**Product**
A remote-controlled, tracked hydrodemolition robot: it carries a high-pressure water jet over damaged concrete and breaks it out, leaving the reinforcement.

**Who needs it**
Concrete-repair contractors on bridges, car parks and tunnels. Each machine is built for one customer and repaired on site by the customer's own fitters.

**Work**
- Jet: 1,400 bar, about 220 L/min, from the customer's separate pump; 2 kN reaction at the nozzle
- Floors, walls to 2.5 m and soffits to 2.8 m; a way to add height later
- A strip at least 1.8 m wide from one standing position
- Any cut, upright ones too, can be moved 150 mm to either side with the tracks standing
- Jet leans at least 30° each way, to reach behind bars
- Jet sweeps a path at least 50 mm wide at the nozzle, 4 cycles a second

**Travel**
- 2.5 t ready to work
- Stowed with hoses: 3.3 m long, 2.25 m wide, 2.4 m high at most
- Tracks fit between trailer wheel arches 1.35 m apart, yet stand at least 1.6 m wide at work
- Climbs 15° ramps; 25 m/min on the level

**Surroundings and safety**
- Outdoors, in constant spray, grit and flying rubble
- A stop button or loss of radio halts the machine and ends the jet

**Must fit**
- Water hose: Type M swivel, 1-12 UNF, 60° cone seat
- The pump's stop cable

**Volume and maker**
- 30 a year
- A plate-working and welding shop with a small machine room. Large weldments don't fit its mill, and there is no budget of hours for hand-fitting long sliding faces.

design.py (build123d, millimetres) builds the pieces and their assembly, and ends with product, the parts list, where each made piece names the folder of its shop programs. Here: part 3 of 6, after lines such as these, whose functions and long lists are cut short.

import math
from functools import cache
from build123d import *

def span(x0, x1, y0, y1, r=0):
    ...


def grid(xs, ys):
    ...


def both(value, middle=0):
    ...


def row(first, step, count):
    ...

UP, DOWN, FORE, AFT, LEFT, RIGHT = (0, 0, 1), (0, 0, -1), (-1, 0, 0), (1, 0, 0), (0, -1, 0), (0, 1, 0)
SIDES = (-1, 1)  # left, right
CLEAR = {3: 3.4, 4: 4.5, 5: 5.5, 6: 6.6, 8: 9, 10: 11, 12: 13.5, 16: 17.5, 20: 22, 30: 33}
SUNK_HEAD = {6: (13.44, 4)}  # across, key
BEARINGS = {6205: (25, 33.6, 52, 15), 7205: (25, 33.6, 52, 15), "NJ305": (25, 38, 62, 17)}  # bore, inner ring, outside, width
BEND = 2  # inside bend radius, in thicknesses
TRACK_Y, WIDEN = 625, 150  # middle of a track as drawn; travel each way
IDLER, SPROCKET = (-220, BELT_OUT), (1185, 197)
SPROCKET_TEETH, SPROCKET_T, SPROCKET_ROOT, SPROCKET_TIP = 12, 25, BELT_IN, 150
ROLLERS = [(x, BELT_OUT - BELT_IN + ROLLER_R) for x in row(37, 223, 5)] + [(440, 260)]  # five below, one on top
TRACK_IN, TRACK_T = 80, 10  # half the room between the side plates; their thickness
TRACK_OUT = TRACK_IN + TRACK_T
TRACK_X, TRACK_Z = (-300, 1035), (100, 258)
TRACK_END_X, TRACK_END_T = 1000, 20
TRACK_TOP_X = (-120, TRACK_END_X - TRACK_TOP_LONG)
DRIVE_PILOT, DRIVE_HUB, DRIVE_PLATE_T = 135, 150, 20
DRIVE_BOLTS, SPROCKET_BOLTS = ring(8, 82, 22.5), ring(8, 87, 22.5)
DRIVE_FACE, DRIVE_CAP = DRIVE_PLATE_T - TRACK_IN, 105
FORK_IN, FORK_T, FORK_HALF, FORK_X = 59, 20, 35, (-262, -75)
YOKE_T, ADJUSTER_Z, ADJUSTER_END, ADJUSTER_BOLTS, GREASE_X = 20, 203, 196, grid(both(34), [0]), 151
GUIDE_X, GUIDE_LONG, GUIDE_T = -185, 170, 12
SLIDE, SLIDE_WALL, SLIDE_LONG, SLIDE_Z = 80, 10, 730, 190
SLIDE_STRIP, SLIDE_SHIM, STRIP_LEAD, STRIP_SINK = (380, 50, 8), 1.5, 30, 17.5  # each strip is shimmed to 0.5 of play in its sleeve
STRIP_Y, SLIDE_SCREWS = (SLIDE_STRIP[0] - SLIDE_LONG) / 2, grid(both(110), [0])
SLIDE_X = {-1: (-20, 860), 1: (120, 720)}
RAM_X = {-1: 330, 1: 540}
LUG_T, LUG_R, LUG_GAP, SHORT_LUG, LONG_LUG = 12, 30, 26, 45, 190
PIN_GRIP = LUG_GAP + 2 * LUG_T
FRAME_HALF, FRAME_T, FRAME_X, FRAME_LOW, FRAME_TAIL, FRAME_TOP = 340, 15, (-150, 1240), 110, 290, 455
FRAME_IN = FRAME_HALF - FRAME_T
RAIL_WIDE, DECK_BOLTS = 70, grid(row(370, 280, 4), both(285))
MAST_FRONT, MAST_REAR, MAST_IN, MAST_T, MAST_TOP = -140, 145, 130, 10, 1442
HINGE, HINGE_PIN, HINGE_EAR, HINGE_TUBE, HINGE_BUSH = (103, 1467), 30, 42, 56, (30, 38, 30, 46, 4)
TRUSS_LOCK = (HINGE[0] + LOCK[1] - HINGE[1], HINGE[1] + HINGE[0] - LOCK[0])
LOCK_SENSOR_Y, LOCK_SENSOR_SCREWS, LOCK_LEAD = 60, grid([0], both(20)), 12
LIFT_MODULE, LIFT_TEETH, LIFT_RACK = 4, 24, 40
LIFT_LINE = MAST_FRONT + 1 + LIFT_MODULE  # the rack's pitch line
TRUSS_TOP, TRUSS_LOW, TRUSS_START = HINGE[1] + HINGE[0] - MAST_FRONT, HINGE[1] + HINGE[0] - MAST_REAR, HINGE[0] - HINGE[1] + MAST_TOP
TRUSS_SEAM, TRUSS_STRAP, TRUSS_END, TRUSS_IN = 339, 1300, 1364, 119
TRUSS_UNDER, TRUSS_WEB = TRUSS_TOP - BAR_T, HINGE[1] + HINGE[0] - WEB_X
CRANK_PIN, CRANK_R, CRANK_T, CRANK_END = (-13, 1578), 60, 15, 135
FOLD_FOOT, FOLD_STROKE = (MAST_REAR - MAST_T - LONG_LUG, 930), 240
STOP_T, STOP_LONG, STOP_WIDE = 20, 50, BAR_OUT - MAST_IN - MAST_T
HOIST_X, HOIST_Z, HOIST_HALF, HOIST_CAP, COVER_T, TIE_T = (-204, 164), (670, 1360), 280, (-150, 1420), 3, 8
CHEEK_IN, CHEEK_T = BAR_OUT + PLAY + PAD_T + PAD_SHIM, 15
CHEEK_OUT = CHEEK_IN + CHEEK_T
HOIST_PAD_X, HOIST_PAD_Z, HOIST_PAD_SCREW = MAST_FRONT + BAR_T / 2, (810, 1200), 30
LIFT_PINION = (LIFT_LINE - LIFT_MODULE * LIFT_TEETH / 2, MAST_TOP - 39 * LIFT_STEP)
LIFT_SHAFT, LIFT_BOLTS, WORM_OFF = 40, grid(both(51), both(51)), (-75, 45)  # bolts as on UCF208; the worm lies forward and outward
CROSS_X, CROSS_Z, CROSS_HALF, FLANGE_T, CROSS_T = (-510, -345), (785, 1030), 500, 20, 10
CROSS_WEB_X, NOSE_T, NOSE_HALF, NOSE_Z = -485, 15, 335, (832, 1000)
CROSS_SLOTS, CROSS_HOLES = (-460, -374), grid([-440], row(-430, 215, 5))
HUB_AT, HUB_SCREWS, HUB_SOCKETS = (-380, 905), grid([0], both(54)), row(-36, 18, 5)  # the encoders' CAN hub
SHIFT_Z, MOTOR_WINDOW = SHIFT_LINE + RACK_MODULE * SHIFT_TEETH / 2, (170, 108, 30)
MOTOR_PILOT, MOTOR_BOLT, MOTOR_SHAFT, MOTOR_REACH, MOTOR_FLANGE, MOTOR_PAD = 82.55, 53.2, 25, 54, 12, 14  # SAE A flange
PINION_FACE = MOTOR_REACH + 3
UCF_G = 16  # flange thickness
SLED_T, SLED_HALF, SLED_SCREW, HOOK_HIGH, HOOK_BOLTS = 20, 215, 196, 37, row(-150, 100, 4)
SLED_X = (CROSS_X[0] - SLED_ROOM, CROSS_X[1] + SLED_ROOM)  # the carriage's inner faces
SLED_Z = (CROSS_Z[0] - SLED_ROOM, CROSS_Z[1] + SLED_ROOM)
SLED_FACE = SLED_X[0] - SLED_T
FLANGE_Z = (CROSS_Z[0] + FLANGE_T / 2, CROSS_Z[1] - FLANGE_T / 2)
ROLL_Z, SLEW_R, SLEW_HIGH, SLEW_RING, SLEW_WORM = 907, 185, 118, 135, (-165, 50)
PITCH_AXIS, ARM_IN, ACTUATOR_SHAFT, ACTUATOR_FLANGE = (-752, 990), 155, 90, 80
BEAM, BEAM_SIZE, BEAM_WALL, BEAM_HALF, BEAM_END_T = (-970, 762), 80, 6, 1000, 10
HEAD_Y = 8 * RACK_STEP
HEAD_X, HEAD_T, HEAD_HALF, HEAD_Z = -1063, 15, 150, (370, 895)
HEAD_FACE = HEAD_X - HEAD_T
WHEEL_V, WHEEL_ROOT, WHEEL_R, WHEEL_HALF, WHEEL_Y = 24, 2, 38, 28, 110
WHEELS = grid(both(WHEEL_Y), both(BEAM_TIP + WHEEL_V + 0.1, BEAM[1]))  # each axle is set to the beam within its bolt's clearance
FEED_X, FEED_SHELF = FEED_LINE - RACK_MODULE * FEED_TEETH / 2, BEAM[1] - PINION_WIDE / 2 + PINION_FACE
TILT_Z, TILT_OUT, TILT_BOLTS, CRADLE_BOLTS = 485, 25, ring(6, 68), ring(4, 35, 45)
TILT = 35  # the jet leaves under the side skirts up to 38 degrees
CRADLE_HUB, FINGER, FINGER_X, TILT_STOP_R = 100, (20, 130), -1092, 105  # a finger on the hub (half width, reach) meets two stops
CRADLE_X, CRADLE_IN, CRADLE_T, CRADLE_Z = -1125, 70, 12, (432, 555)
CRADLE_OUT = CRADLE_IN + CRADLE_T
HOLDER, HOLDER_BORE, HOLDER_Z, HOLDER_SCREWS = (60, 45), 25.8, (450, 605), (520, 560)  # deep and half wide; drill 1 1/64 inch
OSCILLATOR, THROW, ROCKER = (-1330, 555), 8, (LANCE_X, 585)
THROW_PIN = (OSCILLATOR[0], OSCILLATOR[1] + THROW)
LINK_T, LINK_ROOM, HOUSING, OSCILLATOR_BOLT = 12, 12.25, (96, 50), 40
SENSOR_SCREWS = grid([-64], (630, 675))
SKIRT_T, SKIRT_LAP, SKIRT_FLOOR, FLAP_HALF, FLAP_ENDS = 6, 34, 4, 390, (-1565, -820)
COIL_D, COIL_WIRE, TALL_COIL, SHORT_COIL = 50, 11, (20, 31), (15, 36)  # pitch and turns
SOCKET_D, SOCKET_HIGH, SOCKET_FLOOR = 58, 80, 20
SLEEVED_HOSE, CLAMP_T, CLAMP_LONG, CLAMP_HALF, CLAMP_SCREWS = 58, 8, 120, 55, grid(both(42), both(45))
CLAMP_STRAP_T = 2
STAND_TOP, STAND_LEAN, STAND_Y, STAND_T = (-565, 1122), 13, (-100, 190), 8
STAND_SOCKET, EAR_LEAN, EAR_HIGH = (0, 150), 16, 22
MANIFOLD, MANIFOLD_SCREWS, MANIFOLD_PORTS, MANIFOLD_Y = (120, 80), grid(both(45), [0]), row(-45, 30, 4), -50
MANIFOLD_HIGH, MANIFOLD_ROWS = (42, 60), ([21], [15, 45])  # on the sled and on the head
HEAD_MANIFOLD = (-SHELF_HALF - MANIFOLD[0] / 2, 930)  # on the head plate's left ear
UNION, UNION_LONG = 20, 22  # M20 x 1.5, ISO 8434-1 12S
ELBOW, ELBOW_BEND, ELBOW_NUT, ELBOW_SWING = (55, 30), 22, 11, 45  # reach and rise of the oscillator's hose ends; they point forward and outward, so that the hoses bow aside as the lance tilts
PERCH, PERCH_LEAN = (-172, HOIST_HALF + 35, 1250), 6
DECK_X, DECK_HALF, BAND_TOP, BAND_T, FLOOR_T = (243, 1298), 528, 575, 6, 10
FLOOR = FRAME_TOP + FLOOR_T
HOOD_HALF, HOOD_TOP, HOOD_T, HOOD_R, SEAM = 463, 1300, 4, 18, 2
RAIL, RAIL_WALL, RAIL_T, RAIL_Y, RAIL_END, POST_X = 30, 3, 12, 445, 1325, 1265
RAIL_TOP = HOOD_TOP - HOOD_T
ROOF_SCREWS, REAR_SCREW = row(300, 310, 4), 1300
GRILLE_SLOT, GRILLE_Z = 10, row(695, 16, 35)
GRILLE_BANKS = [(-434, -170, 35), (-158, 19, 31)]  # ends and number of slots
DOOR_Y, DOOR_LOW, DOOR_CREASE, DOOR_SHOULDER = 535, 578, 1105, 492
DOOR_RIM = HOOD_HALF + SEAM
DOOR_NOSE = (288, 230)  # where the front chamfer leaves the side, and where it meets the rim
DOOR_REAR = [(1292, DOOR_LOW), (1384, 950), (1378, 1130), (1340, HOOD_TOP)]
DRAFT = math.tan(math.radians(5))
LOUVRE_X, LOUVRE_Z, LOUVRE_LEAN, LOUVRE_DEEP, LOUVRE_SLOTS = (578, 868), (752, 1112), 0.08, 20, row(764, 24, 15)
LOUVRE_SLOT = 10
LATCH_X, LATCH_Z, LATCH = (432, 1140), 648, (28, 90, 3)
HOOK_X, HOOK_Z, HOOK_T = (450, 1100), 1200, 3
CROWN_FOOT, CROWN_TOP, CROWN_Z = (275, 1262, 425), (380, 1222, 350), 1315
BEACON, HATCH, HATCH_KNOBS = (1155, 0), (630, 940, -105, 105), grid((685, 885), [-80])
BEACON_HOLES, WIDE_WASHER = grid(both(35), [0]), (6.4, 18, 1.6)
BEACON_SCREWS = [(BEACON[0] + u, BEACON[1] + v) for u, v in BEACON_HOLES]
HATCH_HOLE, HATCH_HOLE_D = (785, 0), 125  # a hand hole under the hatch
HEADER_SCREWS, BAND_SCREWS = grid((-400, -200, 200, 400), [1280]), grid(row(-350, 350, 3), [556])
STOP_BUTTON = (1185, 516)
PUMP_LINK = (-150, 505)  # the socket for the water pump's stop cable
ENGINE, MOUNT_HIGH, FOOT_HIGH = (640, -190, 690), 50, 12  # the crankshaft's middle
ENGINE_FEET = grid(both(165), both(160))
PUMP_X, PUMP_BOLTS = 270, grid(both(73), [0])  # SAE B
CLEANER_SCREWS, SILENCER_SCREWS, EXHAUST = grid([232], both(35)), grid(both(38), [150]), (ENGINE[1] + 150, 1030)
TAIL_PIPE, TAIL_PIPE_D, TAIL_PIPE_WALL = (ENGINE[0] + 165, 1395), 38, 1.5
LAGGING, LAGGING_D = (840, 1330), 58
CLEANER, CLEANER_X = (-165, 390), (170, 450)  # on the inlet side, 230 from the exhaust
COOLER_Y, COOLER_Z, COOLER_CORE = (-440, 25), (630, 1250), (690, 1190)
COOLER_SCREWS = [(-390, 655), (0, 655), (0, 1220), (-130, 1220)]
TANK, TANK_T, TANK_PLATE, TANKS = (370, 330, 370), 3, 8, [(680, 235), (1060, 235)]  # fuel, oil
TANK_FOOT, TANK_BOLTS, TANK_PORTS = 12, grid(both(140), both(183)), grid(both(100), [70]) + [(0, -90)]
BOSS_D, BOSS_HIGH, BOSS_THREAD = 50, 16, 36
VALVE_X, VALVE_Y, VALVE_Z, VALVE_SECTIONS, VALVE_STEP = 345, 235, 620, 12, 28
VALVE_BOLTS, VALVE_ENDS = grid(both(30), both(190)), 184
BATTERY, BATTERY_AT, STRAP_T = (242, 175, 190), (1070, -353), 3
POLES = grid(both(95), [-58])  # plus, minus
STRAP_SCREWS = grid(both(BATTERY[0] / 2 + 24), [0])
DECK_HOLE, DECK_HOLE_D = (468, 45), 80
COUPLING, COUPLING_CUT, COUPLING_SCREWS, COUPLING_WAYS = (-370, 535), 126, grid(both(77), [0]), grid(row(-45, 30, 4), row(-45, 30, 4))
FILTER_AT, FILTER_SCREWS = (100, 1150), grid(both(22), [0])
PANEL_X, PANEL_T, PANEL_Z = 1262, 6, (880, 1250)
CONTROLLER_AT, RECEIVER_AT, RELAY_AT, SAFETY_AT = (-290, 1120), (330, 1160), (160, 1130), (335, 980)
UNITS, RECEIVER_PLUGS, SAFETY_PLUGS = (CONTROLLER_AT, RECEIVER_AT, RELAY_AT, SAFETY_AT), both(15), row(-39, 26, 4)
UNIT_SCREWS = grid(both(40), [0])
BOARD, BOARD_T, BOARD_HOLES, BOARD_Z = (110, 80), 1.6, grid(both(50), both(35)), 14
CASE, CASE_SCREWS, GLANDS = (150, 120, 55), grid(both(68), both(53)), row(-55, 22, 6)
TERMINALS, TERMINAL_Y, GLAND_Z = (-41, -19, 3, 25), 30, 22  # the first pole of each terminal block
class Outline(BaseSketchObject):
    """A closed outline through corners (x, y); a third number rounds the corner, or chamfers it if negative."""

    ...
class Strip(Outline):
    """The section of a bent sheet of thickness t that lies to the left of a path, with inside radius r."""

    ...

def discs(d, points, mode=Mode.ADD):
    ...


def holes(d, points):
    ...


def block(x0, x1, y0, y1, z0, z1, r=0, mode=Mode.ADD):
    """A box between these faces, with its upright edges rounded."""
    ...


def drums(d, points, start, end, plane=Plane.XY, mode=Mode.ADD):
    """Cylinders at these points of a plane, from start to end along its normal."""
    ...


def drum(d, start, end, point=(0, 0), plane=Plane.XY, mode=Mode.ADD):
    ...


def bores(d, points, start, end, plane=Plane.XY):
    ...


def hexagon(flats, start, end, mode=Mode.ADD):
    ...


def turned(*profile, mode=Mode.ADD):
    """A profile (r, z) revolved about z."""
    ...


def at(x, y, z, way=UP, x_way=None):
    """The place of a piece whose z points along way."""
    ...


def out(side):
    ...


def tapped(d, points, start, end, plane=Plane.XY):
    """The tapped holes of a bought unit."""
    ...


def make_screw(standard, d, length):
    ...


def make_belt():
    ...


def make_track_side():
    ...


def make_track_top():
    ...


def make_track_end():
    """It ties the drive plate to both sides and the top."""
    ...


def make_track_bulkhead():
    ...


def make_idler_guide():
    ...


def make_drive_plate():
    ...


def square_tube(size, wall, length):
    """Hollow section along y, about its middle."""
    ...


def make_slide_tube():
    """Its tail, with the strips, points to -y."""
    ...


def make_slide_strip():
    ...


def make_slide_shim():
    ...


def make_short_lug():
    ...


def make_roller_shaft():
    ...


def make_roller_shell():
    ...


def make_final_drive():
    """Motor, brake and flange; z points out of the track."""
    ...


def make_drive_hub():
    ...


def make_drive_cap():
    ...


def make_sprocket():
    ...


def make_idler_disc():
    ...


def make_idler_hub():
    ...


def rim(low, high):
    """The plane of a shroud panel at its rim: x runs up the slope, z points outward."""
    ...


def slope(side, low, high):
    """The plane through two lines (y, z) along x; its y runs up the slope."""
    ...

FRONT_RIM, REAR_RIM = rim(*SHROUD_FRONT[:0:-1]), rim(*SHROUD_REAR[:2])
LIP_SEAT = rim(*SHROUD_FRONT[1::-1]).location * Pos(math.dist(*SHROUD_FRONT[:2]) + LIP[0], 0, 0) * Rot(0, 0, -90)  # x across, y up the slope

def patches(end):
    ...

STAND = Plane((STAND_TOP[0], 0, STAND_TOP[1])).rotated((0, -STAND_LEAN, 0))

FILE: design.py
def coil(pitch, turns):
    with BuildPart() as p:
        with BuildLine() as path:
            for z in row(COIL_WIRE / 2, pitch, turns):
                Helix(pitch, pitch, (COIL_D - COIL_WIRE) / 2, center=(0, 0, z))
        with BuildSketch(Plane.XZ.shift_origin(path.wire() @ 0)):
            Circle(COIL_WIRE / 2)
        sweep(path=path.wire(), is_frenet=True)
    return p.part


def make_tall_spring():
    return coil(*TALL_COIL)


def make_short_spring():
    return coil(*SHORT_COIL)


def make_spring_socket():
    with BuildPart() as p:
        turned((0, 0), (SOCKET_D / 2, 0, -1), (SOCKET_D / 2, SOCKET_HIGH, -1), (COIL_D / 2, SOCKET_HIGH, -1), (COIL_D / 2, SOCKET_FLOOR), (0, SOCKET_FLOOR))
        bores(12, [(0, 0)], 0, SOCKET_FLOOR)
    return p.part


def make_spring_stand():
    rear, front = (STAND.from_local_coords((u, 0, 0)) for u in (112, -75))
    with BuildPart() as p:
        with BuildSketch(Plane.XZ.offset(-STAND_Y[0])):
            Strip([(rear.X, SLED_Z[1] + SLED_T), (rear.X, rear.Z), (front.X, front.Z)], STAND_T)
        extrude(amount=STAND_Y[0] - STAND_Y[1])
        bores(CLEAR[12], [STAND_SOCKET], 0, -STAND_T, STAND)
        bores(8, [(x, MANIFOLD_Y) for x, _ in MANIFOLD_SCREWS], 0, -STAND_T, STAND)
    return p.part

def make_manifold(high, rows):
    long, wide = MANIFOLD
    with BuildPart() as p:
        block(*both(long / 2), *both(wide / 2), 0, high, 3)
        drums(UNION, grid(MANIFOLD_PORTS, rows), wide / 2, wide / 2 + UNION_LONG, Plane.XZ)
        bores(CLEAR[8], MANIFOLD_SCREWS, 0, high)
    return p.part


def make_hose_elbow():
    """The union's end lies at z = 0, and the hose leaves toward +x."""
    reach, rise = ELBOW
    with BuildPart() as p:
        with BuildLine(Plane.XZ) as path:
            FilletPolyline((0, 0), (0, rise), (reach, rise), radius=ELBOW_BEND)
        with BuildSketch() as tube:
            Circle(6)
        sweep(tube.sketch, path.wire())
        hexagon(24, -ELBOW_NUT, 6)  # swivel nut
        bores(UNION, [(0, 0)], -ELBOW_NUT, 0)
        drum(19, reach - 28, reach, (0, rise), Plane.YZ)  # crimped sleeve
    return p.part


def make_spring_perch():
    with BuildPart() as p:
        with BuildSketch():
            Outline((-18, HOIST_HALF - PERCH[1]), (60, HOIST_HALF - PERCH[1]), (32, 32, 25), (-32, 32, 25), (-32, -10))
            holes(CLEAR[12], [(0, 0)])
        extrude(amount=-CLAMP_T)
    return p.part


def make_perch_rib():
    wall = HOIST_HALF - PERCH[1]
    with BuildPart() as p:
        with BuildSketch(Plane.YZ.offset(26)):
            Outline((wall, -CLAMP_T), (22, -CLAMP_T), (22, -20), (wall + 15, -90), (wall, -90))
        extrude(amount=CLAMP_T)
    return p.part


def make_clamp_ear():
    lean = 22 * math.tan(math.radians(EAR_LEAN))
    with BuildPart() as p:
        with BuildSketch(Plane.XZ):
            Outline((-22, 0), (22, 0), (22, EAR_HIGH + lean), (-22, EAR_HIGH - lean))
        extrude(amount=CLAMP_T / 2, both=True)
    return p.part


def make_clamp_base():
    with BuildPart() as p:
        with BuildSketch():
            RectangleRounded(CLAMP_LONG, 2 * CLAMP_HALF, 6)
            holes(6, CLAMP_SCREWS)
        extrude(amount=CLAMP_T)
    return p.part


def make_clamp_strap():
    half = SLEEVED_HOSE / 2 + 0.5
    with BuildPart() as p:
        with BuildSketch(Plane.YZ):
            Strip([(-CLAMP_HALF, 0), (-half, 0), (-half, 2 * half), (half, 2 * half), (half, 0), (CLAMP_HALF, 0)], CLAMP_STRAP_T)
        extrude(amount=CLAMP_LONG / 2, both=True)
        bores(CLEAR[6], CLAMP_SCREWS, 0, CLAMP_STRAP_T)
    return p.part


# ---------------------------------------------------------------- deck and hood frame
def make_deck_floor():
    half, rear = DECK_HALF - BAND_T, DECK_X[1] - BAND_T
    with BuildPart() as p:
        with BuildSketch():
            Outline((DECK_X[0], -half), (rear, -half, BEND * BAND_T), (rear, half, BEND * BAND_T), (DECK_X[0], half))
            holes(CLEAR[12], DECK_BOLTS)
            holes(DECK_HOLE_D, [DECK_HOLE])
            with Locations(ENGINE[:2]):
                holes(10, ENGINE_FEET)
            with Locations(*TANKS):
                holes(10, TANK_BOLTS)
            with Locations(BATTERY_AT):
                holes(8, STRAP_SCREWS)
        extrude(amount=FLOOR_T)
    return p.part


def make_deck_band():
    with BuildPart() as p:
        with BuildSketch(Plane.XY.offset(FRAME_TOP)):
            Strip([(DECK_X[0], -DECK_HALF), (DECK_X[1], -DECK_HALF), (DECK_X[1], DECK_HALF), (DECK_X[0], DECK_HALF)], BAND_T)
        extrude(amount=BAND_TOP - FRAME_TOP)
        bores(22.3, [STOP_BUTTON], DECK_HALF - BAND_T, DECK_HALF, Plane.XZ)
        bores(6, BAND_SCREWS, DECK_X[1] - BAND_T, DECK_X[1], Plane.YZ)
        bores(20, [PUMP_LINK], DECK_X[1] - BAND_T, DECK_X[1], Plane.YZ)
    return p.part


def make_grille_wall():
    edge = [(DECK_HALF, FRAME_TOP), (DECK_HALF, BAND_TOP), (HOOD_HALF, BAND_TOP), (HOOD_HALF, RAIL_TOP)]
    with BuildPart() as p:
        with BuildSketch(Plane.YZ):
            Outline(*edge, *[(-y, z) for y, z in edge[::-1]])
            for left, right, count in GRILLE_BANKS:
                with Locations(*grid([(left + right) / 2], GRILLE_Z[:count])):
                    SlotOverall(right - left, GRILLE_SLOT, mode=Mode.SUBTRACT)
            holes(CLEAR[8], COOLER_SCREWS)
            holes(6, HEADER_SCREWS)
            with Locations(COUPLING):
                RectangleRounded(COUPLING_CUT, COUPLING_CUT, 6, mode=Mode.SUBTRACT)
                holes(6, COUPLING_SCREWS)
            with Locations(FILTER_AT):
                holes(CLEAR[8], FILTER_SCREWS)
        extrude(amount=-BAND_T)
    return p.part


def make_hood_post():
    return square_tube(RAIL, RAIL_WALL, RAIL_TOP - RAIL_T - FLOOR)


def make_hood_rail():
    with BuildPart() as p:
        block(DECK_X[0], RAIL_END, *both(RAIL / 2), -RAIL_T, 0)
        bores(6, grid((*ROOF_SCREWS, REAR_SCREW), [0]), -RAIL_T, 0)
    return p.part


def make_door_rail():
    with BuildPart() as p:
        block(DECK_X[0], POST_X - RAIL / 2, *both(BAND_T / 2), HOOK_Z - 60, HOOK_Z)
    return p.part


def make_latch_keeper():
    back, face = RAIL_Y - 2, DOOR_Y - HOOD_T
    with BuildPart() as p:
        with BuildSketch(Plane.YZ):
            Outline((back, FLOOR), (back + 40, FLOOR), (back + 40, BAND_TOP - 8), (back + 20, BAND_TOP - 8), (back + 20, LATCH_Z - 22, 8), (face, LATCH_Z - 22), (face, LATCH_Z + 22), (back, LATCH_Z + 22, 15))
        extrude(amount=6, both=True)
        bores(6, [(0, LATCH_Z)], -face, 18 - face, Plane.XZ)
    return p.part


def make_electrics_panel():
    with BuildPart() as p:
        with BuildSketch(Plane.YZ):
            Outline(*span(*both(RAIL_Y - RAIL / 2), *PANEL_Z))
            holes(130, [EXHAUST])
            with Locations(*UNITS):
                holes(CLEAR[6], UNIT_SCREWS)
        extrude(amount=PANEL_T)
    return p.part


# ---------------------------------------------------------------- hood
def facets(faces, inset):
    """The convex body behind faces (point, outward direction), each moved in by inset."""
    with BuildPart() as p:
        block(0, 1600, 250, 700, 400, 1500)
        for point, way in faces:
            split(bisect_by=Plane(Vector(point) - Vector(way).normalized() * inset, z_dir=way), keep=Keep.BOTTOM)
    return p.part


@cache
def door_body(inset, trim=0):
    """The right door as a solid: its outside, or with inset its inside; trim runs on past the rim."""
    faces = [((0, DOOR_Y, 0), RIGHT), ((0, DOOR_Y, DOOR_CREASE), (0, HOOD_TOP - DOOR_CREASE, DOOR_Y - DOOR_SHOULDER)),
             ((0, DOOR_RIM, HOOD_TOP), (0, DRAFT, 1)), ((0, DOOR_RIM, DOOR_LOW), (0, DRAFT, -1)),
             ((DOOR_NOSE[0], DOOR_Y, 0), (DOOR_RIM - DOOR_Y, DOOR_NOSE[0] - DOOR_NOSE[1], 0))]
    faces += [((a[0], DOOR_Y, a[1]), (b[1] - a[1], DRAFT * math.dist(a, b), a[0] - b[0])) for a, b in zip(DOOR_REAR, DOOR_REAR[1:])]
    (x0, x1), (z0, z1), y = LOUVRE_X, LOUVRE_Z, DOOR_Y - LOUVRE_DEEP
    recess = [((x0, y, z0), LEFT), ((x0, y, z0), (-1, -0.6, LOUVRE_LEAN)), ((x1, y, z0), (1, -1.6, -LOUVRE_LEAN)), ((x0, y, z0), (0, -2.2, -1)), ((x0, y, z1), (0, -1.3, 1))]
    with BuildPart() as p:
        add(offset(facets(faces, HOOD_R), HOOD_R - inset, mode=Mode.PRIVATE))
        add(offset(facets(recess, HOOD_T), HOOD_T + inset, mode=Mode.PRIVATE), mode=Mode.SUBTRACT)
        fillet(p.edges(Select.NEW), 10 - inset)
        split(bisect_by=Plane.XZ.offset(trim - DOOR_RIM), keep=Keep.BOTTOM)
    return p.part


def louvre_slots():
    """The two ends (x, z) of each slot."""
    return [[(x + LOUVRE_LEAN * (z - LOUVRE_Z[0]), z) for x in (LOUVRE_X[0] + 12, LOUVRE_X[1] - 12)] for z in LOUVRE_SLOTS]


def make_right_door():
    with BuildPart() as p:
        add(door_body(0))
        add(door_body(HOOD_T), mode=Mode.SUBTRACT)
        split(bisect_by=Plane.YZ.offset(DOOR_NOSE[1] + SEAM))  # the front edge is trimmed blunt
        with BuildSketch(Plane.XZ.offset(-DOOR_Y)):
            for a, b in louvre_slots():
                SlotCenterPoint(((a[0] + b[0]) / 2, a[1]), b, LOUVRE_SLOT)
            discs(CLEAR[6], grid(LATCH_X, [LATCH_Z]))
        extrude(amount=LOUVRE_DEEP + 2 * HOOD_T, mode=Mode.SUBTRACT)
    return p.part


def make_left_door():
    with BuildPart() as p:
        add(mirror(make_right_door(), Plane.XZ, mode=Mode.PRIVATE))
    return p.part


def make_door_hook():
    lean = (DOOR_Y - DOOR_SHOULDER) / (HOOD_TOP - DOOR_CREASE)
    inside = lambda z: DOOR_Y - lean * (z - DOOR_CREASE) - HOOD_T * math.hypot(1, lean)
    top, lip = HOOK_Z + HOOK_T, RAIL_Y - BAND_T / 2 - 2 * HOOK_T - 1
    with BuildPart() as p:
        with BuildSketch(Plane.YZ):
            Strip([(inside(top - 65), top - 65), (inside(top), top), (lip, top), (lip, top - 22)], HOOK_T, HOOK_T + 1)
        extrude(amount=40, both=True)
    return p.part


def make_latch():
    with BuildPart() as p:
        block(*both(LATCH[0] / 2), *both(LATCH[1] / 2), 0, LATCH[2], 4)
        block(-9, 9, 10, 38, 0, LATCH[2] + 2, 3)
        bores(CLEAR[6], [(0, 0)], 0, LATCH[2])
    return p.part


def roof_body(drop, trim=0):
    """The roof as a solid block: its outside, or with drop its inside; trim runs on past the edge."""
    with BuildPart() as p:
        for (x0, x1, half), z in ((CROWN_FOOT, HOOD_TOP), (CROWN_TOP, CROWN_Z)):
            with BuildSketch(Plane.XY.offset(z - drop)):
                Outline(*span(x0, x1, -half, half, 50))
        loft(ruled=True)
        fillet(p.edges().group_by(Axis.Z)[-1], 60)
        block(DECK_X[0] - BAND_T + 1 - trim, POST_X + 5 + trim, *both(HOOD_HALF + trim), HOOD_TOP - 10, HOOD_TOP - drop)
    return p.part


def roof_holes():
    return grid(ROOF_SCREWS, both(RAIL_Y)) + HATCH_KNOBS + BEACON_SCREWS


def make_roof():
    with BuildPart() as p:
        add(roof_body(0))
        add(roof_body(HOOD_T), mode=Mode.SUBTRACT)
        bores(CLEAR[6], roof_holes(), RAIL_TOP, CROWN_Z)
        bores(10, [BEACON], RAIL_TOP, CROWN_Z)
        bores(HATCH_HOLE_D, [HATCH_HOLE], RAIL_TOP, CROWN_Z)
    return p.part


def make_hatch():
    with BuildPart() as p:
        with BuildSketch():
            Outline(*span(*HATCH, 20))
            holes(CLEAR[6], HATCH_KNOBS)
        extrude(amount=HOOK_T)
    return p.part


def make_hatch_strip():
    """Bonded under the roof, so that nothing drops when the knobs come out."""
    (x0, y), (x1, _) = HATCH_KNOBS
    with BuildPart() as p:
        block(x0 - 20, x1 + 20, *both(12, y), -8, 0, 4)
        bores(6, HATCH_KNOBS, -8, 0)
    return p.part


def make_knob():
    with BuildPart() as p:
        turned((0, -16), (3, -16, -0.5), (3, 0), (6, 0), (6, 6), (12, 6), (12, 12, -1), (0, 12))
    return p.part


def make_header():
    edge = [(HOOD_HALF, 1262), (HOOD_HALF, HOOD_TOP, 4), (215, HOOD_TOP, 10), (200, 1360, 10)]
    with BuildPart() as p:
        with BuildSketch(Plane.YZ):
            Outline(*edge, *[(-y, *rest) for y, *rest in edge[::-1]])
            holes(CLEAR[6], HEADER_SCREWS)
        extrude(amount=-BAND_T)
    return p.part


def make_rear_panel():
    lip, proud, top = DECK_X[1] + HOOK_T, DRAFT * (DOOR_Y - HOOD_HALF), RAIL_TOP + HOOK_T
    path = [(lip, BAND_SCREWS[0][1] - 14), (lip, DOOR_LOW + 14), *[(x + proud, min(z, top)) for x, z in DOOR_REAR[1:]], (POST_X + 5 + SEAM, top)]
    vents, middle = rim(*path[1:3]), rim(*path[2:4])
    with BuildPart() as p:
        with BuildSketch(Plane.XZ):
            Strip(path, HOOK_T, 12)
        extrude(amount=HOOD_HALF, both=True)
        with BuildSketch(vents):  # the cooling air leaves here
            with Locations(*grid(row(60, 30, 10), both(200))):
                SlotOverall(320, 10, rotation=90)
        extrude(amount=2 * HOOK_T, both=True, mode=Mode.SUBTRACT)
        bores(60, [(EXHAUST[1] - path[2][1], EXHAUST[0] * middle.y_dir.Y)], *both(2 * HOOK_T), middle)
        bores(CLEAR[6], BAND_SCREWS, DECK_X[1], lip, Plane.YZ)
        bores(CLEAR[6], grid([REAR_SCREW], both(RAIL_Y)), RAIL_TOP, top)
    return p.part


def make_beacon():
    with BuildPart() as p:
        turned((0, 0), (56, 0), (56, 14), (53, 14), (53, 50, 8), (0, 50))
        bores(6, BEACON_HOLES, 0, 13)
    return p.part


def make_stop_guard():
    with BuildPart() as p:
        with BuildSketch():
            RectangleRounded(72, 72, 6)
        extrude(amount=26, taper=15)
        bores(46, [(0, 0)], 2, 26)
        bores(22.3, [(0, 0)], 0, 2)
    return p.part


def make_stop_body():
    with BuildPart() as p:
        turned((0, -47), (10.5, -47), (10.5, -16), (11, -16), (11, 0), (14.75, 0), (14.75, 20), (0, 20))
    return p.part


def make_stop_head():
    with BuildPart() as p:
        turned((0, 20), (20, 20), (20, 39, 8), (0, 39))
    return p.part


def make_pump_socket():
    with BuildPart() as p:
        turned((0, -20), (8, -20), (8, -12), (10, -12), (10, 4), (11, 4), (11, 24, -1), (0, 24))
        hexagon(27, 0, 4)
    return p.part


# ---------------------------------------------------------------- power pack
def make_engine():
    """Three cylinders; x runs along the crankshaft to the flywheel."""
    seat = FLOOR + MOUNT_HIGH - ENGINE[2]
    with BuildPart() as p:
        block(-150, 170, -85, 85, -200, -90, 20)  # sump
        block(-190, 190, -110, 110, -90, 200, 15)  # crankcase and block
        block(-175, 175, -85, 85, 200, 290, 12)  # head
        block(-160, 160, -55, 55, 290, 355, 25)  # rocker cover
        drum(50, 355, 378, (-100, 0))
        for x, y in ENGINE_FEET:
            block(x - 25, x + 25, *sorted((y * 0.6, y * 1.16)), seat, seat + FOOT_HIGH, 5)
            block(x - 25, x + 25, *sorted((y * 0.6, y * 0.7)), seat, -80)
        drum(320, 190, PUMP_X - 15, plane=Plane.YZ)  # flywheel housing
        drum(190, PUMP_X - 15, PUMP_X, plane=Plane.YZ)
        block(205, 255, -50, 50, 140, 170)
        drum(85, 10, 190, (-155, 20), Plane.YZ)  # starter
        drum(120, -200, -70, (-160, 190), Plane.YZ)  # alternator
        drum(80, 100, 200, (-80, 60), Plane.XZ.offset(-300))  # oil filter
        block(-130, 130, 80, 175, 205, 245, 12)  # exhaust manifold
        block(-40, 130, -135, -80, 215, 265, 10)  # inlet manifold
        drums(110, [(0, 0), (0, 170)], -215, -190, Plane.YZ)  # pulleys
        drum(70, -262, -215, (0, 170), Plane.YZ)
        with BuildSketch(Plane.YZ.offset(-258)):  # fan
            with Locations((0, 170)), PolarLocations(0, 6):
                Outline((20, -14), (160, -42, 12), (160, 42, 12), (20, 14))
        extrude(amount=22)
        bores(CLEAR[10], ENGINE_FEET, seat, seat + FOOT_HIGH)
        bores(101.7, [(0, 0)], PUMP_X - 12, PUMP_X, Plane.YZ)
        bores(12, PUMP_BOLTS, PUMP_X - 24, PUMP_X, Plane.YZ)
        bores(8, CLEANER_SCREWS, 154, 170)
        bores(8, SILENCER_SCREWS, 229, 245)
    return p.part


def make_engine_mount():
    with BuildPart() as p:
        turned((0, -FLOOR_T), (5, -FLOOR_T), (5, 0), (25, 0), (25, 3), (22, 8), (22, MOUNT_HIGH - 8), (25, MOUNT_HIGH - 3), (25, MOUNT_HIGH), (0, MOUNT_HIGH))
        bores(10, [(0, 0)], MOUNT_HIGH - 15, MOUNT_HIGH)
    return p.part


def make_pump():
    with BuildPart() as p:
        with BuildSketch():
            Outline((-125, 0, 22), (0, -72, 60), (125, 0, 22), (0, 72, 60))
            holes(CLEAR[12], PUMP_BOLTS)
        extrude(amount=14)
        drum(101.6, -9, 0)
        drum(120, 14, 70)
        block(-60, 60, -70, 70, 70, 195, 18)
        block(-25, 25, 70, 110, 90, 190, 4)  # pressure and power regulator
    return p.part


def make_air_cleaner():
    (y, z), (front, rear) = CLEANER, CLEANER_X
    with BuildPart() as p:
        block(207, 280, -48, 48, 170, 175)
        block(250, 280, y - 10, 48, 170, 182)
        block(250, 280, *both(10, y), 170, z)
        drum(125, front, rear, CLEANER, Plane.YZ)
        drum(133, rear - 40, rear + 15, CLEANER, Plane.YZ)
        bores(CLEAR[8], CLEANER_SCREWS, 170, 175)
    return p.part


def make_silencer():
    axis = (EXHAUST[0] - ENGINE[1], EXHAUST[1] - ENGINE[2])
    with BuildPart() as p:
        block(-50, 50, axis[0] - 22, axis[0] + 22, 245, 253, 10)
        drum(40, 253, axis[1], (0, axis[0]))
        drum(110, -150, 150, axis, Plane.YZ)
        drum(44, 150, 195, axis, Plane.YZ)
        bores(TAIL_PIPE_D, [axis], 165, 195, Plane.YZ)
        bores(CLEAR[8], SILENCER_SCREWS, 245, 253)
    return p.part


def make_tail_pipe():
    with BuildPart() as p:
        drum(TAIL_PIPE_D, *TAIL_PIPE, plane=Plane.YZ)
        bores(TAIL_PIPE_D - 2 * TAIL_PIPE_WALL, [(0, 0)], *TAIL_PIPE, Plane.YZ)
    return p.part


def make_pipe_lagging():
    with BuildPart() as p:
        drum(LAGGING_D, *LAGGING, plane=Plane.YZ)
        for x in (LAGGING[0] + 15, LAGGING[1] - 15):  # clamps
            drum(LAGGING_D + 2, *both(6, x), plane=Plane.YZ)
        bores(TAIL_PIPE_D, [(0, 0)], *LAGGING, Plane.YZ)
    return p.part


def make_cooler():
    """Its frame lies on the grille wall all round, and its shroud leads all of the core's air to the fan."""
    x, fan, inside = DECK_X[0], (ENGINE[1], ENGINE[2] + 170), (COOLER_Y[0] + 6, COOLER_Y[1] - 6, *COOLER_CORE)
    with BuildPart() as p:
        block(x, x + 85, *COOLER_Y, *COOLER_Z)  # header tanks and core
        block(x + 85, x + 118, *COOLER_Y, COOLER_CORE[0] - 8, COOLER_CORE[1] + 3)  # shroud
        drum(350, x + 118, x + 150, fan, Plane.YZ)
        block(x, x + 10, *inside, mode=Mode.SUBTRACT)
        block(x + 75, x + 115, *inside, mode=Mode.SUBTRACT)
        bores(344, [fan], x + 75, x + 150, Plane.YZ)
        drum(45, COOLER_Z[1], COOLER_Z[1] + 20, (x + 45, ENGINE[1]))
        bores(8, COOLER_SCREWS, x, x + 16, Plane.YZ)
    return p.part


def make_tank_base():
    with BuildPart() as p:
        with BuildSketch():
            RectangleRounded(TANK[0] + 6, TANK[1] + 66, 10)
            holes(CLEAR[10], TANK_BOLTS)
        extrude(amount=TANK_PLATE)
    return p.part


def make_tank_foot():
    with BuildPart() as p:
        with BuildSketch():
            RectangleRounded(TANK[0] - 40, 30, 5)
            holes(CLEAR[10], [(x, 0) for x, y in TANK_BOLTS if y > 0])
        extrude(amount=-TANK_FOOT)
    return p.part


def make_tank_wall():
    x, y = TANK[0] / 2, TANK[1] / 2
    with BuildPart() as p:
        with BuildSketch():
            Strip([(-x, -y), (x, -y), (x, y - TANK_T)], TANK_T)
        extrude(amount=TANK[2])
    return p.part


def make_tank_lid():
    with BuildPart() as p:
        with BuildSketch():
            RectangleRounded(TANK[0] + 6, TANK[1] + 6, 10)
            holes(BOSS_D + 0.3, TANK_PORTS)
        extrude(amount=TANK_PLATE)
    return p.part


def make_tank_boss():
    with BuildPart() as p:
        turned((BOSS_THREAD / 2, 0), (BOSS_D / 2, 0, -1), (BOSS_D / 2, -BOSS_HIGH, -1), (BOSS_THREAD / 2, -BOSS_HIGH))
    return p.part


def tank_fitting(*profile, dip=0):
    """Screws into a tank's boss, M36 x 1.5, on its own bonded seal."""
    r = BOSS_THREAD / 2
    with BuildPart() as p:
        turned((0, -BOSS_HIGH - 1 - dip), (r - 2, -BOSS_HIGH - 1 - dip), (r - 2, -BOSS_HIGH), (r, -BOSS_HIGH), (r, 0), *profile)
    return p.part


def make_filler_cap():
    return tank_fitting((24, 0), (24, 20), (36, 20), (36, 52, 6), (0, 52))


def make_tank_filter():
    return tank_fitting((42, 0), (42, 45), (38, 45), (38, 140, 10), (0, 140), dip=250)


def make_level_sender():
    return tank_fitting((24, 0), (24, 62, 4), (0, 62), dip=340)


def make_valve_stand():
    with BuildPart() as p:
        with BuildSketch(Plane.XZ):
            Strip([(75, FLOOR), (75, VALVE_Z), (-75, VALVE_Z), (-75, FLOOR)], STAND_T)
        extrude(amount=205, both=True)
        bores(8, VALVE_BOLTS, VALVE_Z - STAND_T, VALVE_Z)
    return p.part


def make_valve_bank():
    half, ys = VALVE_SECTIONS * VALVE_STEP / 2, row(-(VALVE_SECTIONS - 1) * VALVE_STEP / 2, VALVE_STEP, VALVE_SECTIONS)
    with BuildPart() as p:
        block(-45, 45, -200, 200, 0, 12, 4)
        block(-43, 43, -half - 12, half + 12, 12, 95)
        drums(28, grid([0], both(VALVE_ENDS)), 12, 135)  # ports T and P
        for y in ys:
            block(-47, 47, *both(VALVE_STEP / 2 - 1, y), 12, 110, 3)
        drums(26, grid(ys, [55]), -95, 95, Plane.YZ)  # two coils to a section
        drums(18, grid(both(22), ys), 110, 135)  # ports A and B
        bores(CLEAR[8], VALVE_BOLTS, 0, 12)
    return p.part


def make_pressure_filter():
    with BuildPart() as p:
        block(-38, 38, -25, 25, 0, 80, 5)
        drum(66, 25, 190, (0, 44), Plane.XZ)
        bores(8, FILTER_SCREWS, 0, 14)
    return p.part


def make_coupling():
    with BuildPart() as p:
        block(*both(COUPLING_CUT / 2 + 26), *both(COUPLING_CUT / 2 + 9), 0, 10, 6)
        drums(24, COUPLING_WAYS, -40, 40)
        bores(CLEAR[6], COUPLING_SCREWS, 0, 10)
    return p.part


def make_grommet():
    r = DECK_HOLE_D / 2
    with BuildPart() as p:
        turned((r - 5, -3, 2), (r + 4, -3), (r + 4, 0), (r, 0), (r, FLOOR_T), (r + 4, FLOOR_T), (r + 4, FLOOR_T + 3), (r - 5, FLOOR_T + 3, 2))
    return p.part


def make_battery_clamp():
    with BuildPart() as p:
        turned(*span(9, 15, 2, 18))
    return p.part


def make_main_fuse():
    with BuildPart() as p:
        add(make_battery_clamp())
        block(12, 75, -16, 16, 2, 28, 4)
        drum(24, 28, 42, (35, 0))  # the isolator's knob
    return p.part


def make_battery():
    with BuildPart() as p:
        block(*both(BATTERY[0] / 2), *both(BATTERY[1] / 2), 0, BATTERY[2] - 18, 6)
        drums(18, POLES, BATTERY[2] - 18, BATTERY[2])
    return p.part


def make_battery_strap():
    half, top = BATTERY[0] / 2 + 4, BATTERY[2] - 18
    with BuildPart() as p:
        with BuildSketch(Plane.XZ):
            Strip([(-half - 32, 0), (-half, 0), (-half, top), (half, top), (half, 0), (half + 32, 0)], STRAP_T, 4)
        extrude(amount=20, both=True)
        bores(CLEAR[8], STRAP_SCREWS, 0, STRAP_T)
    return p.part


def sealed_unit(wide, high, deep, plugs):
    with BuildPart() as p:
        block(*both(wide / 2), *both(high / 2), 0, deep, 8)
        drums(22, grid(plugs, [deep / 2]), high / 2, high / 2 + 25, Plane.XZ)  # keyed plugs
        bores(6, UNIT_SCREWS, 0, 12)
    return p.part


def make_controller():
    return sealed_unit(210, 160, 45, row(-60, 40, 4))


def make_receiver():
    return sealed_unit(120, 110, 50, RECEIVER_PLUGS)


def make_safety_relay():
    return sealed_unit(120, 90, 45, SAFETY_PLUGS)


def make_relay_case():
    wide, high, deep = CASE
    with BuildPart() as p:
        block(*both(wide / 2), *both(high / 2), 0, deep, 8)
        block(*both(wide / 2 - 3), *both(high / 2 - 3), 10, deep, 5, Mode.SUBTRACT)
        drums(11, CASE_SCREWS, 10, deep)
        drums(7, BOARD_HOLES, 10, BOARD_Z)
        drums(18, grid(GLANDS, [GLAND_Z]), high / 2 - 3, high / 2 + 18, Plane.XZ)  # glands
        bores(10, grid(GLANDS, [GLAND_Z]), high / 2 - 3, high / 2 + 18, Plane.XZ)
        bores(4, CASE_SCREWS, deep - 12, deep)
        bores(3, BOARD_HOLES, BOARD_Z - 8, BOARD_Z)
        bores(6, UNIT_SCREWS, 0, 8)
    return p.part


def make_case_lid():
    with BuildPart() as p:
        block(*both(CASE[0] / 2), *both(CASE[1] / 2), 0, 4, 8)
        bores(CLEAR[4], CASE_SCREWS, 0, 4)
    return p.part


def make_relay_board():
    with BuildPart() as p:
        with BuildSketch():
            Rectangle(*BOARD)
            holes(3.2, BOARD_HOLES)
        extrude(amount=BOARD_T)
    return p.part


# ---------------------------------------------------------------- the parts list
S355, INOX, C45, ALLOY = "structural steel S355", "stainless steel 304", "steel C45", "alloy steel 42CrMo4"
STOCK = {  # material and finish
    "chassis": (S355, "#24262b paint"), "grey": (S355, "#5d6067 paint"), "light": (S355, "#b3b0a5 paint"), "header": (S355, "#d92b37 paint"),
    "stainless": (INOX, "stainless steel"), "shroud": (S355, "#aaa28e paint"), "zinc": (S355, "zinc steel"), "pin": (ALLOY, "zinc steel"),
    "martensitic": ("stainless steel 420", "stainless steel"), "rack": (C45, "zinc steel"), "gear": (C45, "blackened steel"), "sprocket": (ALLOY, "blackened steel"), "bronze": ("phosphor bronze", "bronze"), "spring": ("stainless spring steel 301", "stainless steel"),
    "hood": ("ASA", "#d92b37 plastic"), "panel": ("aluminium 5052-H32", "#d92b37 paint"), "aluminium": ("aluminium 5052-H32", "aluminium"),
    "acetal": ("acetal (POM)", "black plastic"), "skirt": ("rubber NR", "#34363a rubber"), "flap": ("rubber NR", "#77787a rubber"), "board": ("FR4", "green plastic"),
}
PIECES, COPIES = {}, {}  # name: its entry in product; name: (copy, body, placed shape) for each copy


def listed(name, entry, shape, places, body):
    """Copies of one piece; several bodies share them evenly, in order."""
    places, bodies = places if isinstance(places, list) else [places], [body] if isinstance(body, str) else body
    PIECES[name] = entry
    COPIES[name] = [(f"{name}-{k + 1}", bodies[k * len(bodies) // len(places)], place * shape) for k, place in enumerate(places)]
    return [copy for _, _, copy in COPIES[name]]


def made(name, stock, shape, places=Pos(), body="frame", **more):
    material, finish = STOCK[stock]
    return listed(name, {"folder": name.lower().replace(" ", "_"), "material": material, "finish": finish, **more}, shape, places, body)


def bought(name, what, finish, grams, shape, places=Pos(), body="frame", **more):
    return listed(name, {"bought": what, "material": "steel", "finish": finish, "grams": grams, **more}, shape, places, body)


def standard(name, what, shape, places, body="frame", **more):
    return listed(name, {"bought": what, **more}, shape, places, body)


def screws(name, what, places, body="frame", **more):
    kind, size = what.split()
    return standard(name, what, make_screw(kind, *map(int, size[1:].split("x"))), places, body, **more)


def named(*names):
    """The copies of these pieces; "Name-2" stands for that copy alone."""
    return [copy for name in names for copy in ([c for c, _, _ in COPIES[name]] if name in COPIES else [name])]


@cache
def found(copy):
    """A copy's body, its place and its box."""
    name, number = copy.rsplit("-", 1)
    _, body, shape = COPIES[name][int(number) - 1]
    return body, Plane(shape.location), shape.bounding_box(optimal=False)


def joined(how, first, *others):
    """Joins between the copies of the first piece and the copies of the others that they meet."""
    def meet(a, b):
        (body, _, p), (other, _, q) = found(a), found(b)
        return a != b and body == other and all(low < high + 1.5 for low, high in (*zip(p.min, q.max), *zip(q.min, p.max)))
    return [[a, b, how] for a in named(first) for b in named(*others) if meet(a, b) and not (a > b and b in named(first))]


def side_of(copy):
    return math.copysign(1, found(copy)[2].center().Y)


def own(copy):
    """Along the copy's own axis, as a screw comes."""
    return tuple(round(v, 4) for v in found(copy)[1].z_dir)


def under(copy):
    return tuple(-v for v in own(copy))


def outside(copy):
    return out(side_of(copy))


def put(way, travel, *names, only=None):
    """Steps of the order, piece by piece; copies that come the same way share a step."""
    steps = []
    for name in names:
        ways = {}
        for copy in filter(only, named(name)):
            ways.setdefault(way(copy) if callable(way) else way, []).append(copy)
        steps += [{"put": copies, "from": list(w), "travel": travel} for w, copies in ways.items()]
    return steps


def put_unit(way, travel, *names, only=None):
    """One step for all parts of a bought unit, or for a group."""
    return [{"put": list(filter(only, named(*names))), "from": list(way), "travel": travel}]


def put_by(path, *names):
    return [{"put": named(*names), "path": [list(move) for move in path]}]


def group(name, *steps):
    first, *rest = sum(steps, [])
    return [{"group": name, "steps": [{"put": first["put"]}, *rest]}]


def joint(name, kind, on, moves, spot, axis, limits=None, **more):
    return {"name": name, "type": kind, "on": on, "moves": moves, "at": list(spot), "axis": list(axis), **({"range": list(limits)} if limits else {}), **more}


def drive(name, fixed, moving, rated, peak, speed, brake=True):
    return {"joint": name, "by": [fixed, moving], "rated": rated, "peak": peak, "speed": speed, "brake": brake}


def hose(d, *route, finish="#1d1d21 rubber"):
    """A hose or cable through points (x, y, z) or (x, y, z, direction); a body's name carries the points after it."""
    body, points = "frame", []
    for item in route:
        if isinstance(item, str):
            body = item
        else:
            points.append((body, Vector(item[:3]), item[3:]))
    through = []
    for k, (body, spot, way) in enumerate(points):
        near = [p for _, p, _ in points[max(k - 1, 0):k + 2]]
        way = Vector(way[0]) if way else sum(((b - a).normalized() for a, b in zip(near, near[1:])), Vector())
        through.append([body, [round(v, 1) for v in spot], [round(v, 3) for v in way.normalized()]])
    return {"d": d, "finish": finish, "through": through}


def beside(route, dx=0, dy=0, dz=0):
    """The same route, moved over."""
    return [item if isinstance(item, str) else (item[0] + dx, item[1] + dy, item[2] + dz, *item[3:]) for item in route]


def port(place, x, y, z, way):
    """A point of a placed piece, with a direction in that piece's own axes."""
    plane = Plane(place)
    return (*plane.from_local_coords((x, y, z)), tuple(plane.from_local_coords(way) - plane.origin))


if __name__ == "__main__":
    TRACKS = ["left track", "right track"]
    track_y = lambda side, outward: side * (TRACK_Y + outward)
    on_track = lambda point, outward=0: [at(point[0], track_y(s, outward), point[1], out(s)) for s in SIDES]
    along_tracks = lambda x, outwards, z: [Pos(x, track_y(s, w), z) for s in SIDES for w in outwards]
    idler_ends = lambda w: [at(IDLER[0], s * TRACK_Y + e * w, IDLER[1], out(e)) for s in SIDES for e in SIDES]
    roller_places = [at(x, s * TRACK_Y, z, RIGHT) for s in SIDES for x, z in ROLLERS]
    ROLLER_BODIES = [f"{side} roller {k + 1}" for side in ("left", "right") for k in range(len(ROLLERS))]
    adjusters = [at(FORK_X[1] + YOKE_T, s * TRACK_Y, ADJUSTER_Z, AFT) for s in SIDES]
    slides = [at(x, track_y(s, -TRACK_OUT - SLIDE_LONG / 2), SLIDE_Z, UP, (s, 0, 0)) for s in SIDES for x in SLIDE_X[s]]
    slide_faces = [p * Rot(0, a, 0) * at(0, STRIP_Y, SLIDE / 2, UP, RIGHT) for p in slides for a in row(0, 90, 4)]
    strip_screw = SLIDE_SHIM + SLIDE_STRIP[2] - (STRIP_SINK - SUNK_HEAD[6][0]) / 2
    ram_foot = lambda s: (RAM_X[s], -s * (FRAME_IN - LONG_LUG), SLIDE_Z)
    ram_eye = lambda s: (RAM_X[s], track_y(s, -TRACK_OUT - SHORT_LUG), SLIDE_Z)
    rams = [at(*ram_foot(s), FORE if s < 0 else AFT, out(s)) for s in SIDES]
    lug_pair = lambda place: [place * Pos(0, 0, z) for z in both((LUG_GAP + LUG_T) / 2)]
    fold_foot = at(FOLD_FOOT[0], 0, FOLD_FOOT[1], LEFT, FORE)
    pins = [at(*spot(s)) * Pos(0, 0, PIN_GRIP / 2) for spot in (ram_foot, ram_eye) for s in SIDES] + [fold_foot * Pos(0, 0, PIN_GRIP / 2)]
    PIN_BODIES = ["frame", "frame", *TRACKS, "frame"]
    FINAL_DRIVE = "final drive: axial piston motor 18 mL with planetary gearbox 36:1, spring brake, balance valve and speed sensor"
    IDLER_BEARING = "cylindrical roller bearing NJ 305, 25 x 62 x 17, static rating 36 kN"
    ROLLER = "track roller 110 mm, oil-filled, with face seals"
    WIDENING_RAM = "hydraulic cylinder 50/25 x 300 with lock valve, eye ends for 20 mm pins, 180 bar"

    folded = Plane((TRUSS_START, 0, HINGE[1] + HINGE[0] - LIFT_LINE)).location
    fold_way = Vector(CRANK_PIN[0] - FOLD_FOOT[0], 0, CRANK_PIN[1] - FOLD_FOOT[1])
    fold_ram = at(FOLD_FOOT[0], 0, FOLD_FOOT[1], tuple(fold_way.normalized().cross(Vector(LEFT))), fold_way)
    across = lambda point, half: [at(point[0], s * half, point[1], out(s)) for s in SIDES]
    pin_ends = across(HINGE, MAST_IN + MAST_T) + across(CRANK_PIN, TRUSS_IN)
    on_cheeks = lambda points, half: [at(x, s * half, z, out(s)) for s in SIDES for x, z in points]
    lift_gear, lift_bearing = across(LIFT_PINION, CHEEK_OUT)
    lift_pinion = at(LIFT_PINION[0], -LIFT_RACK / 2, LIFT_PINION[1], RIGHT)
    lift_bolts = [p * Pos(u, v, UCF_G) for p in (lift_gear, lift_bearing) for u, v in LIFT_BOLTS]
    LOCKS = ["left lock", "right lock"]
    lock_sensors = [at(TRUSS_LOCK[0], s * LOCK_SENSOR_Y, TRUSS_WEB, UP, (s, 0, 0)) for s in SIDES]
    hoist_pads = [at(HOIST_PAD_X, s * CHEEK_IN, z, out(-s), UP) for s in SIDES for z in HOIST_PAD_Z]
    can_hub = at(CROSS_X[1], *HUB_AT, AFT)
    cap_rise = HOIST_CAP[1] - HOIST_Z[1]
    LIFT_GEAR = "worm gearbox 40:1 with orbital motor 25 mL, spring brake, counterbalance valve and encoder"
    UCF = "flanged bearing unit UCF208, shaft 40, bolts 102 apart"
    FOLD_RAM = "hydraulic cylinder 40/25 x 240 with lock valve and stroke sensor, eye ends for 20 mm pins, 180 bar"
    sled_pads = [at(SLED_X[0], 0, z, AFT) for z in FLANGE_Z] + [at(SLED_X[1], 0, z, FORE) for z in FLANGE_Z] + [at(CROSS_HOLES[0][0], 0, z, way, RIGHT) for z, way in zip(SLED_Z, (UP, DOWN))]
    motors = [at(CROSS_WEB_X + CROSS_T + MOTOR_PAD, 0, SHIFT_Z, FORE, LEFT), at(FEED_X, HEAD_Y, FEED_SHELF, DOWN, LEFT)]
    motor_shafts = [motors[0] * Rot(0, 0, 90), at(FEED_X, HEAD_Y, FEED_SHELF, DOWN, FORE)]
    pinions = [p * at(0, 0, PINION_FACE, DOWN) for p in motor_shafts]
    slew = at(SLED_FACE, 0, ROLL_Z, FORE, LEFT)
    actuator = across(PITCH_AXIS, 0)[0]
    head = Pos(0, HEAD_Y, 0)
    wheels = [at(BEAM[0], HEAD_Y + y, z, AFT) for y, z in WHEELS]
    WHEEL_BODIES = [f"wheel {k + 1}" for k in range(len(WHEELS))]
    wheel_bearings = [p * at(0, 0, e * (WHEEL_HALF - BEARINGS[7205][3]), (0, 0, e)) for p in wheels for e in SIDES]
    WHEEL_BEARING = "angular contact ball bearing 7205 B-2RS, 25 x 52 x 15, sealed, for universal matching, static rating 9 kN"  # back to back in each wheel
    CRANK_BEARING = "deep groove ball bearing 6205-2RS, 25 x 52 x 15, sealed"
    tilt_drive = at(HEAD_X, HEAD_Y, TILT_Z, FORE, LEFT)
    tilt_stops = [at(HEAD_FACE - STOP_WIDE / 2, HEAD_Y, TILT_Z, UP, out(s)) * Rot(0, TILT, 0) * Pos(FINGER[0], 0, TILT_STOP_R) for s in SIDES]
    in_cradle = lambda point, v: [head * p for p in across(point, v)]
    oscillator = in_cradle(OSCILLATOR, CRADLE_OUT)[0]
    link = head * at(THROW_PIN[0], -HOLDER[1] - LINK_ROOM / 2, THROW_PIN[1], LEFT, (ROCKER[0] - THROW_PIN[0], 0, ROCKER[1] - THROW_PIN[1]))
    sensor = head * at(CRADLE_X - HEAD_T, SENSOR_SCREWS[0][0], (SENSOR_SCREWS[0][1] + SENSOR_SCREWS[1][1]) / 2, FORE, LEFT)
    rims = [head * Location(plane) * Pos(SKIRT_LAP / 2, 0, 0) * Rot(0, 0, 90) for plane in (FRONT_RIM, REAR_RIM)]
    side_layer = lambda line, outward: [head * slope(s, *line) * Pos(0, 0, -s * outward) for s in SIDES]
    patch_places = [head * Pos(x, y, SKIRT_FLOOR + SKIRT_T) for end in FLAP_ENDS for x, y in patches(end)]
    lip = head * LIP_SEAT
    spring_feet = [Location(STAND) * Pos(*STAND_SOCKET), Pos(*PERCH) * Rot(0, PERCH_LEAN, 0)]
    spring_tops = [p * Pos(0, 0, 2 * SOCKET_FLOOR + pitch * turns + COIL_WIRE) for p, (pitch, turns) in zip(spring_feet, (TALL_COIL, SHORT_COIL))]
    clamps = [spring_tops[0] * Pos(0, 0, EAR_HIGH) * Rot(0, -EAR_LEAN, 0), spring_tops[1] * at(0, SOCKET_D / 2, -25, RIGHT, UP)]
    manifolds = [Location(STAND) * Pos(0, MANIFOLD_Y, 0), head * at(HEAD_X, *HEAD_MANIFOLD, AFT, LEFT)]
    elbow_seats = [at(MANIFOLD_PORTS[3], -MANIFOLD[1] / 2 - UNION_LONG, high, LEFT, DOWN) for high in MANIFOLD_ROWS[1]]
    elbow_thread = lambda male, seat=Pos(): {"male": male, "d": UNION, "pitch": 1.5, "from": list(seat.position), "to": list((seat * Pos(0, 0, -ELBOW_NUT - 3 * male)).position)}
    SUPPORTS = ["sled", "hoist"]
    MOTOR = "orbital motor 125 mL with spring brake 200 N m, load-holding valve and encoder, SAE A flange, 25 mm keyed stainless shaft, 175 bar"
    SLEW = "slew drive 370 mm, 6500 N m, worm gearbox 61:1, with orbital motor 80 mL and encoder"
    ACTUATOR = "helical rotary actuator 180 degrees, 3000 N m at 250 bar, with load-holding valves and angle sensor"
    TILT_DRIVE = "slew drive 160 mm, 1100 N m, worm gearbox 62:1, with orbital motor 32 mL, load-holding valves and absolute encoder"
    SMALL_MOTOR = "orbital motor 50 mL, two-bolt flange, 16 mm keyed shaft, 125 bar"
    engine = Pos(*ENGINE)
    pump = engine * at(PUMP_X, 0, 0, AFT)
    tanks = [Pos(x, y, FLOOR + TANK_FOOT) for x, y in TANKS]
    tank_port = lambda k: [p * Pos(*TANK_PORTS[k], TANK_PLATE + TANK[2] + BOSS_HIGH) for p in tanks]
    valves = Pos(VALVE_X, VALVE_Y, VALVE_Z)
    battery = Pos(*BATTERY_AT, FLOOR)
    on_panel = lambda point: at(PANEL_X, *point, FORE, LEFT)
    on_wall = lambda point: at(DECK_X[0] - BAND_T, *point, FORE, LEFT)
    latches = [at(x, s * DOOR_Y, LATCH_Z, out(s), (-s, 0, 0)) for s in SIDES for x in LATCH_X]
    stop_button = at(STOP_BUTTON[0], -DECK_HALF, STOP_BUTTON[1], LEFT)
    relays = on_panel(RELAY_AT)
    pump_socket = at(DECK_X[1], *PUMP_LINK, AFT)
    on_roof = [Pos(x, y, HOOD_TOP) for x, y in grid(ROOF_SCREWS, both(RAIL_Y))]
    under_beacon = [at(x, y, CROWN_Z - HOOD_T, DOWN) for x, y in BEACON_SCREWS]
    STOP = "emergency stop button 22 mm, 40 mm head, twist release, 2 NC, with yellow guard"
    ENCLOSURE = "die-cast enclosure 150 x 120 x 59, IP66, with six cable glands"

    assembly = Compound(children=[
        # tracks
        *bought("Belt", "rubber track 250 x 72 x 51 with steel cords and cores", "#232426 rubber", 92000, make_belt(), along_tracks(0, [0], 0), TRACKS, material="rubber NR"),  # Belt
        *made("Track side", "grey", make_track_side(), along_tracks(0, [TRACK_IN + TRACK_T / 2], 0), TRACKS),  # Track side
        *made("Track inner side", "chassis", make_track_side(), along_tracks(0, [-TRACK_IN - TRACK_T / 2], 0), TRACKS, folder="track_side"),  # Track inner side
        *made("Track top", "grey", make_track_top(), [Pos(x, s * TRACK_Y, TRACK_Z[1]) for s in SIDES for x in TRACK_TOP_X], TRACKS),  # Track top
        *made("Track end", "grey", make_track_end(), along_tracks(TRACK_END_X, [0], 0), TRACKS),  # Track end
        # One bulkhead takes the adjuster, the other backs the cylinder's lugs
        *made("Track bulkhead", "grey", make_track_bulkhead(), [Pos(x, s * TRACK_Y, 0) for s in SIDES for x in (ADJUSTER_END, RAM_X[s] - GUIDE_T / 2)], TRACKS),  # Track bulkhead
        *made("Idler guide", "grey", make_idler_guide(), [Pos(GUIDE_X, s * TRACK_Y + y, z) for s in SIDES for y, z in grid(both(TRACK_IN - FORK_T / 2), both(FORK_HALF + GUIDE_T / 2 + 0.3, IDLER[1]))], TRACKS),  # Idler guide
        *made("Drive plate", "chassis", make_drive_plate(), along_tracks(0, [DRIVE_PLATE_T / 2 - TRACK_IN], 0), TRACKS),  # Drive plate
        *made("Slide tube", "chassis", make_slide_tube(), slides, TRACKS),  # Slide tube
        *made("Slide shim", "stainless", make_slide_shim(), slide_faces, TRACKS),  # Slide shim
        *made("Slide strip", "acetal", make_slide_strip(), [p * Pos(0, 0, SLIDE_SHIM) for p in slide_faces], TRACKS),  # Slide strip
        *screws("Strip screw", "ISO10642 M6x16", [p * Pos(u, v, strip_screw) for p in slide_faces for u, v in SLIDE_SCREWS], TRACKS),  # Strip screw
        *made("Short lug", "grey", make_short_lug(), [p for s in SIDES for p in lug_pair(at(*ram_eye(s), UP, out(-s)))], TRACKS),  # Short lug
        *bought("Roller shaft", ROLLER, "blackened steel", 900, make_roller_shaft(), roller_places, TRACKS, threads=[t for s in SIDES for t in tapped(12, [(0, 0)], s * TRACK_IN, s * (TRACK_IN - 28))]),  # Roller shaft
        *bought("Roller shell", ROLLER, "black paint", 4100, make_roller_shell(), roller_places, ROLLER_BODIES),  # Roller shell
        *screws("Roller bolt", "ISO4017 M12x30", [p * at(0, 0, e * TRACK_OUT, (0, 0, e)) for p in roller_places for e in SIDES], TRACKS, finish="#5d6067 paint"),  # Roller bolt
        *bought("Final drive", FINAL_DRIVE, "black paint", 21000, make_final_drive(), on_track(SPROCKET), TRACKS, threads=tapped(12, DRIVE_BOLTS, DRIVE_FACE, DRIVE_FACE + 20)),  # Final drive
        *bought("Drive hub", FINAL_DRIVE, "black paint", 13000, make_drive_hub(), on_track(SPROCKET), ["left sprocket", "right sprocket"], threads=tapped(10, SPROCKET_BOLTS, -SPROCKET_T / 2, -SPROCKET_T / 2 - 20)),  # Drive hub
        *bought("Drive cap", FINAL_DRIVE, "#8c2428 paint", 1100, make_drive_cap(), on_track(SPROCKET), ["left sprocket", "right sprocket"]),  # Drive cap
        *screws("Drive bolt", "ISO4762 M12x35", [p * at(u, v, 0, DOWN) for p in on_track(SPROCKET, -TRACK_IN) for u, v in DRIVE_BOLTS], TRACKS),  # Drive bolt
        *made("Sprocket", "sprocket", make_sprocket(), on_track(SPROCKET), ["left sprocket", "right sprocket"]),  # Sprocket
        *screws("Sprocket bolt", "ISO4762 M10x40", [p * Pos(u, v) for p in on_track(SPROCKET, SPROCKET_T / 2) for u, v in SPROCKET_BOLTS], ["left sprocket", "right sprocket"], finish="blackened steel"),  # Sprocket bolt
        *made("Idler disc", "chassis", make_idler_disc(), on_track(IDLER), ["left idler", "right idler"]),  # Idler disc
        *made("Idler hub", "chassis", make_idler_hub(), on_track(IDLER), ["left idler", "right idler"]),  # Idler hub
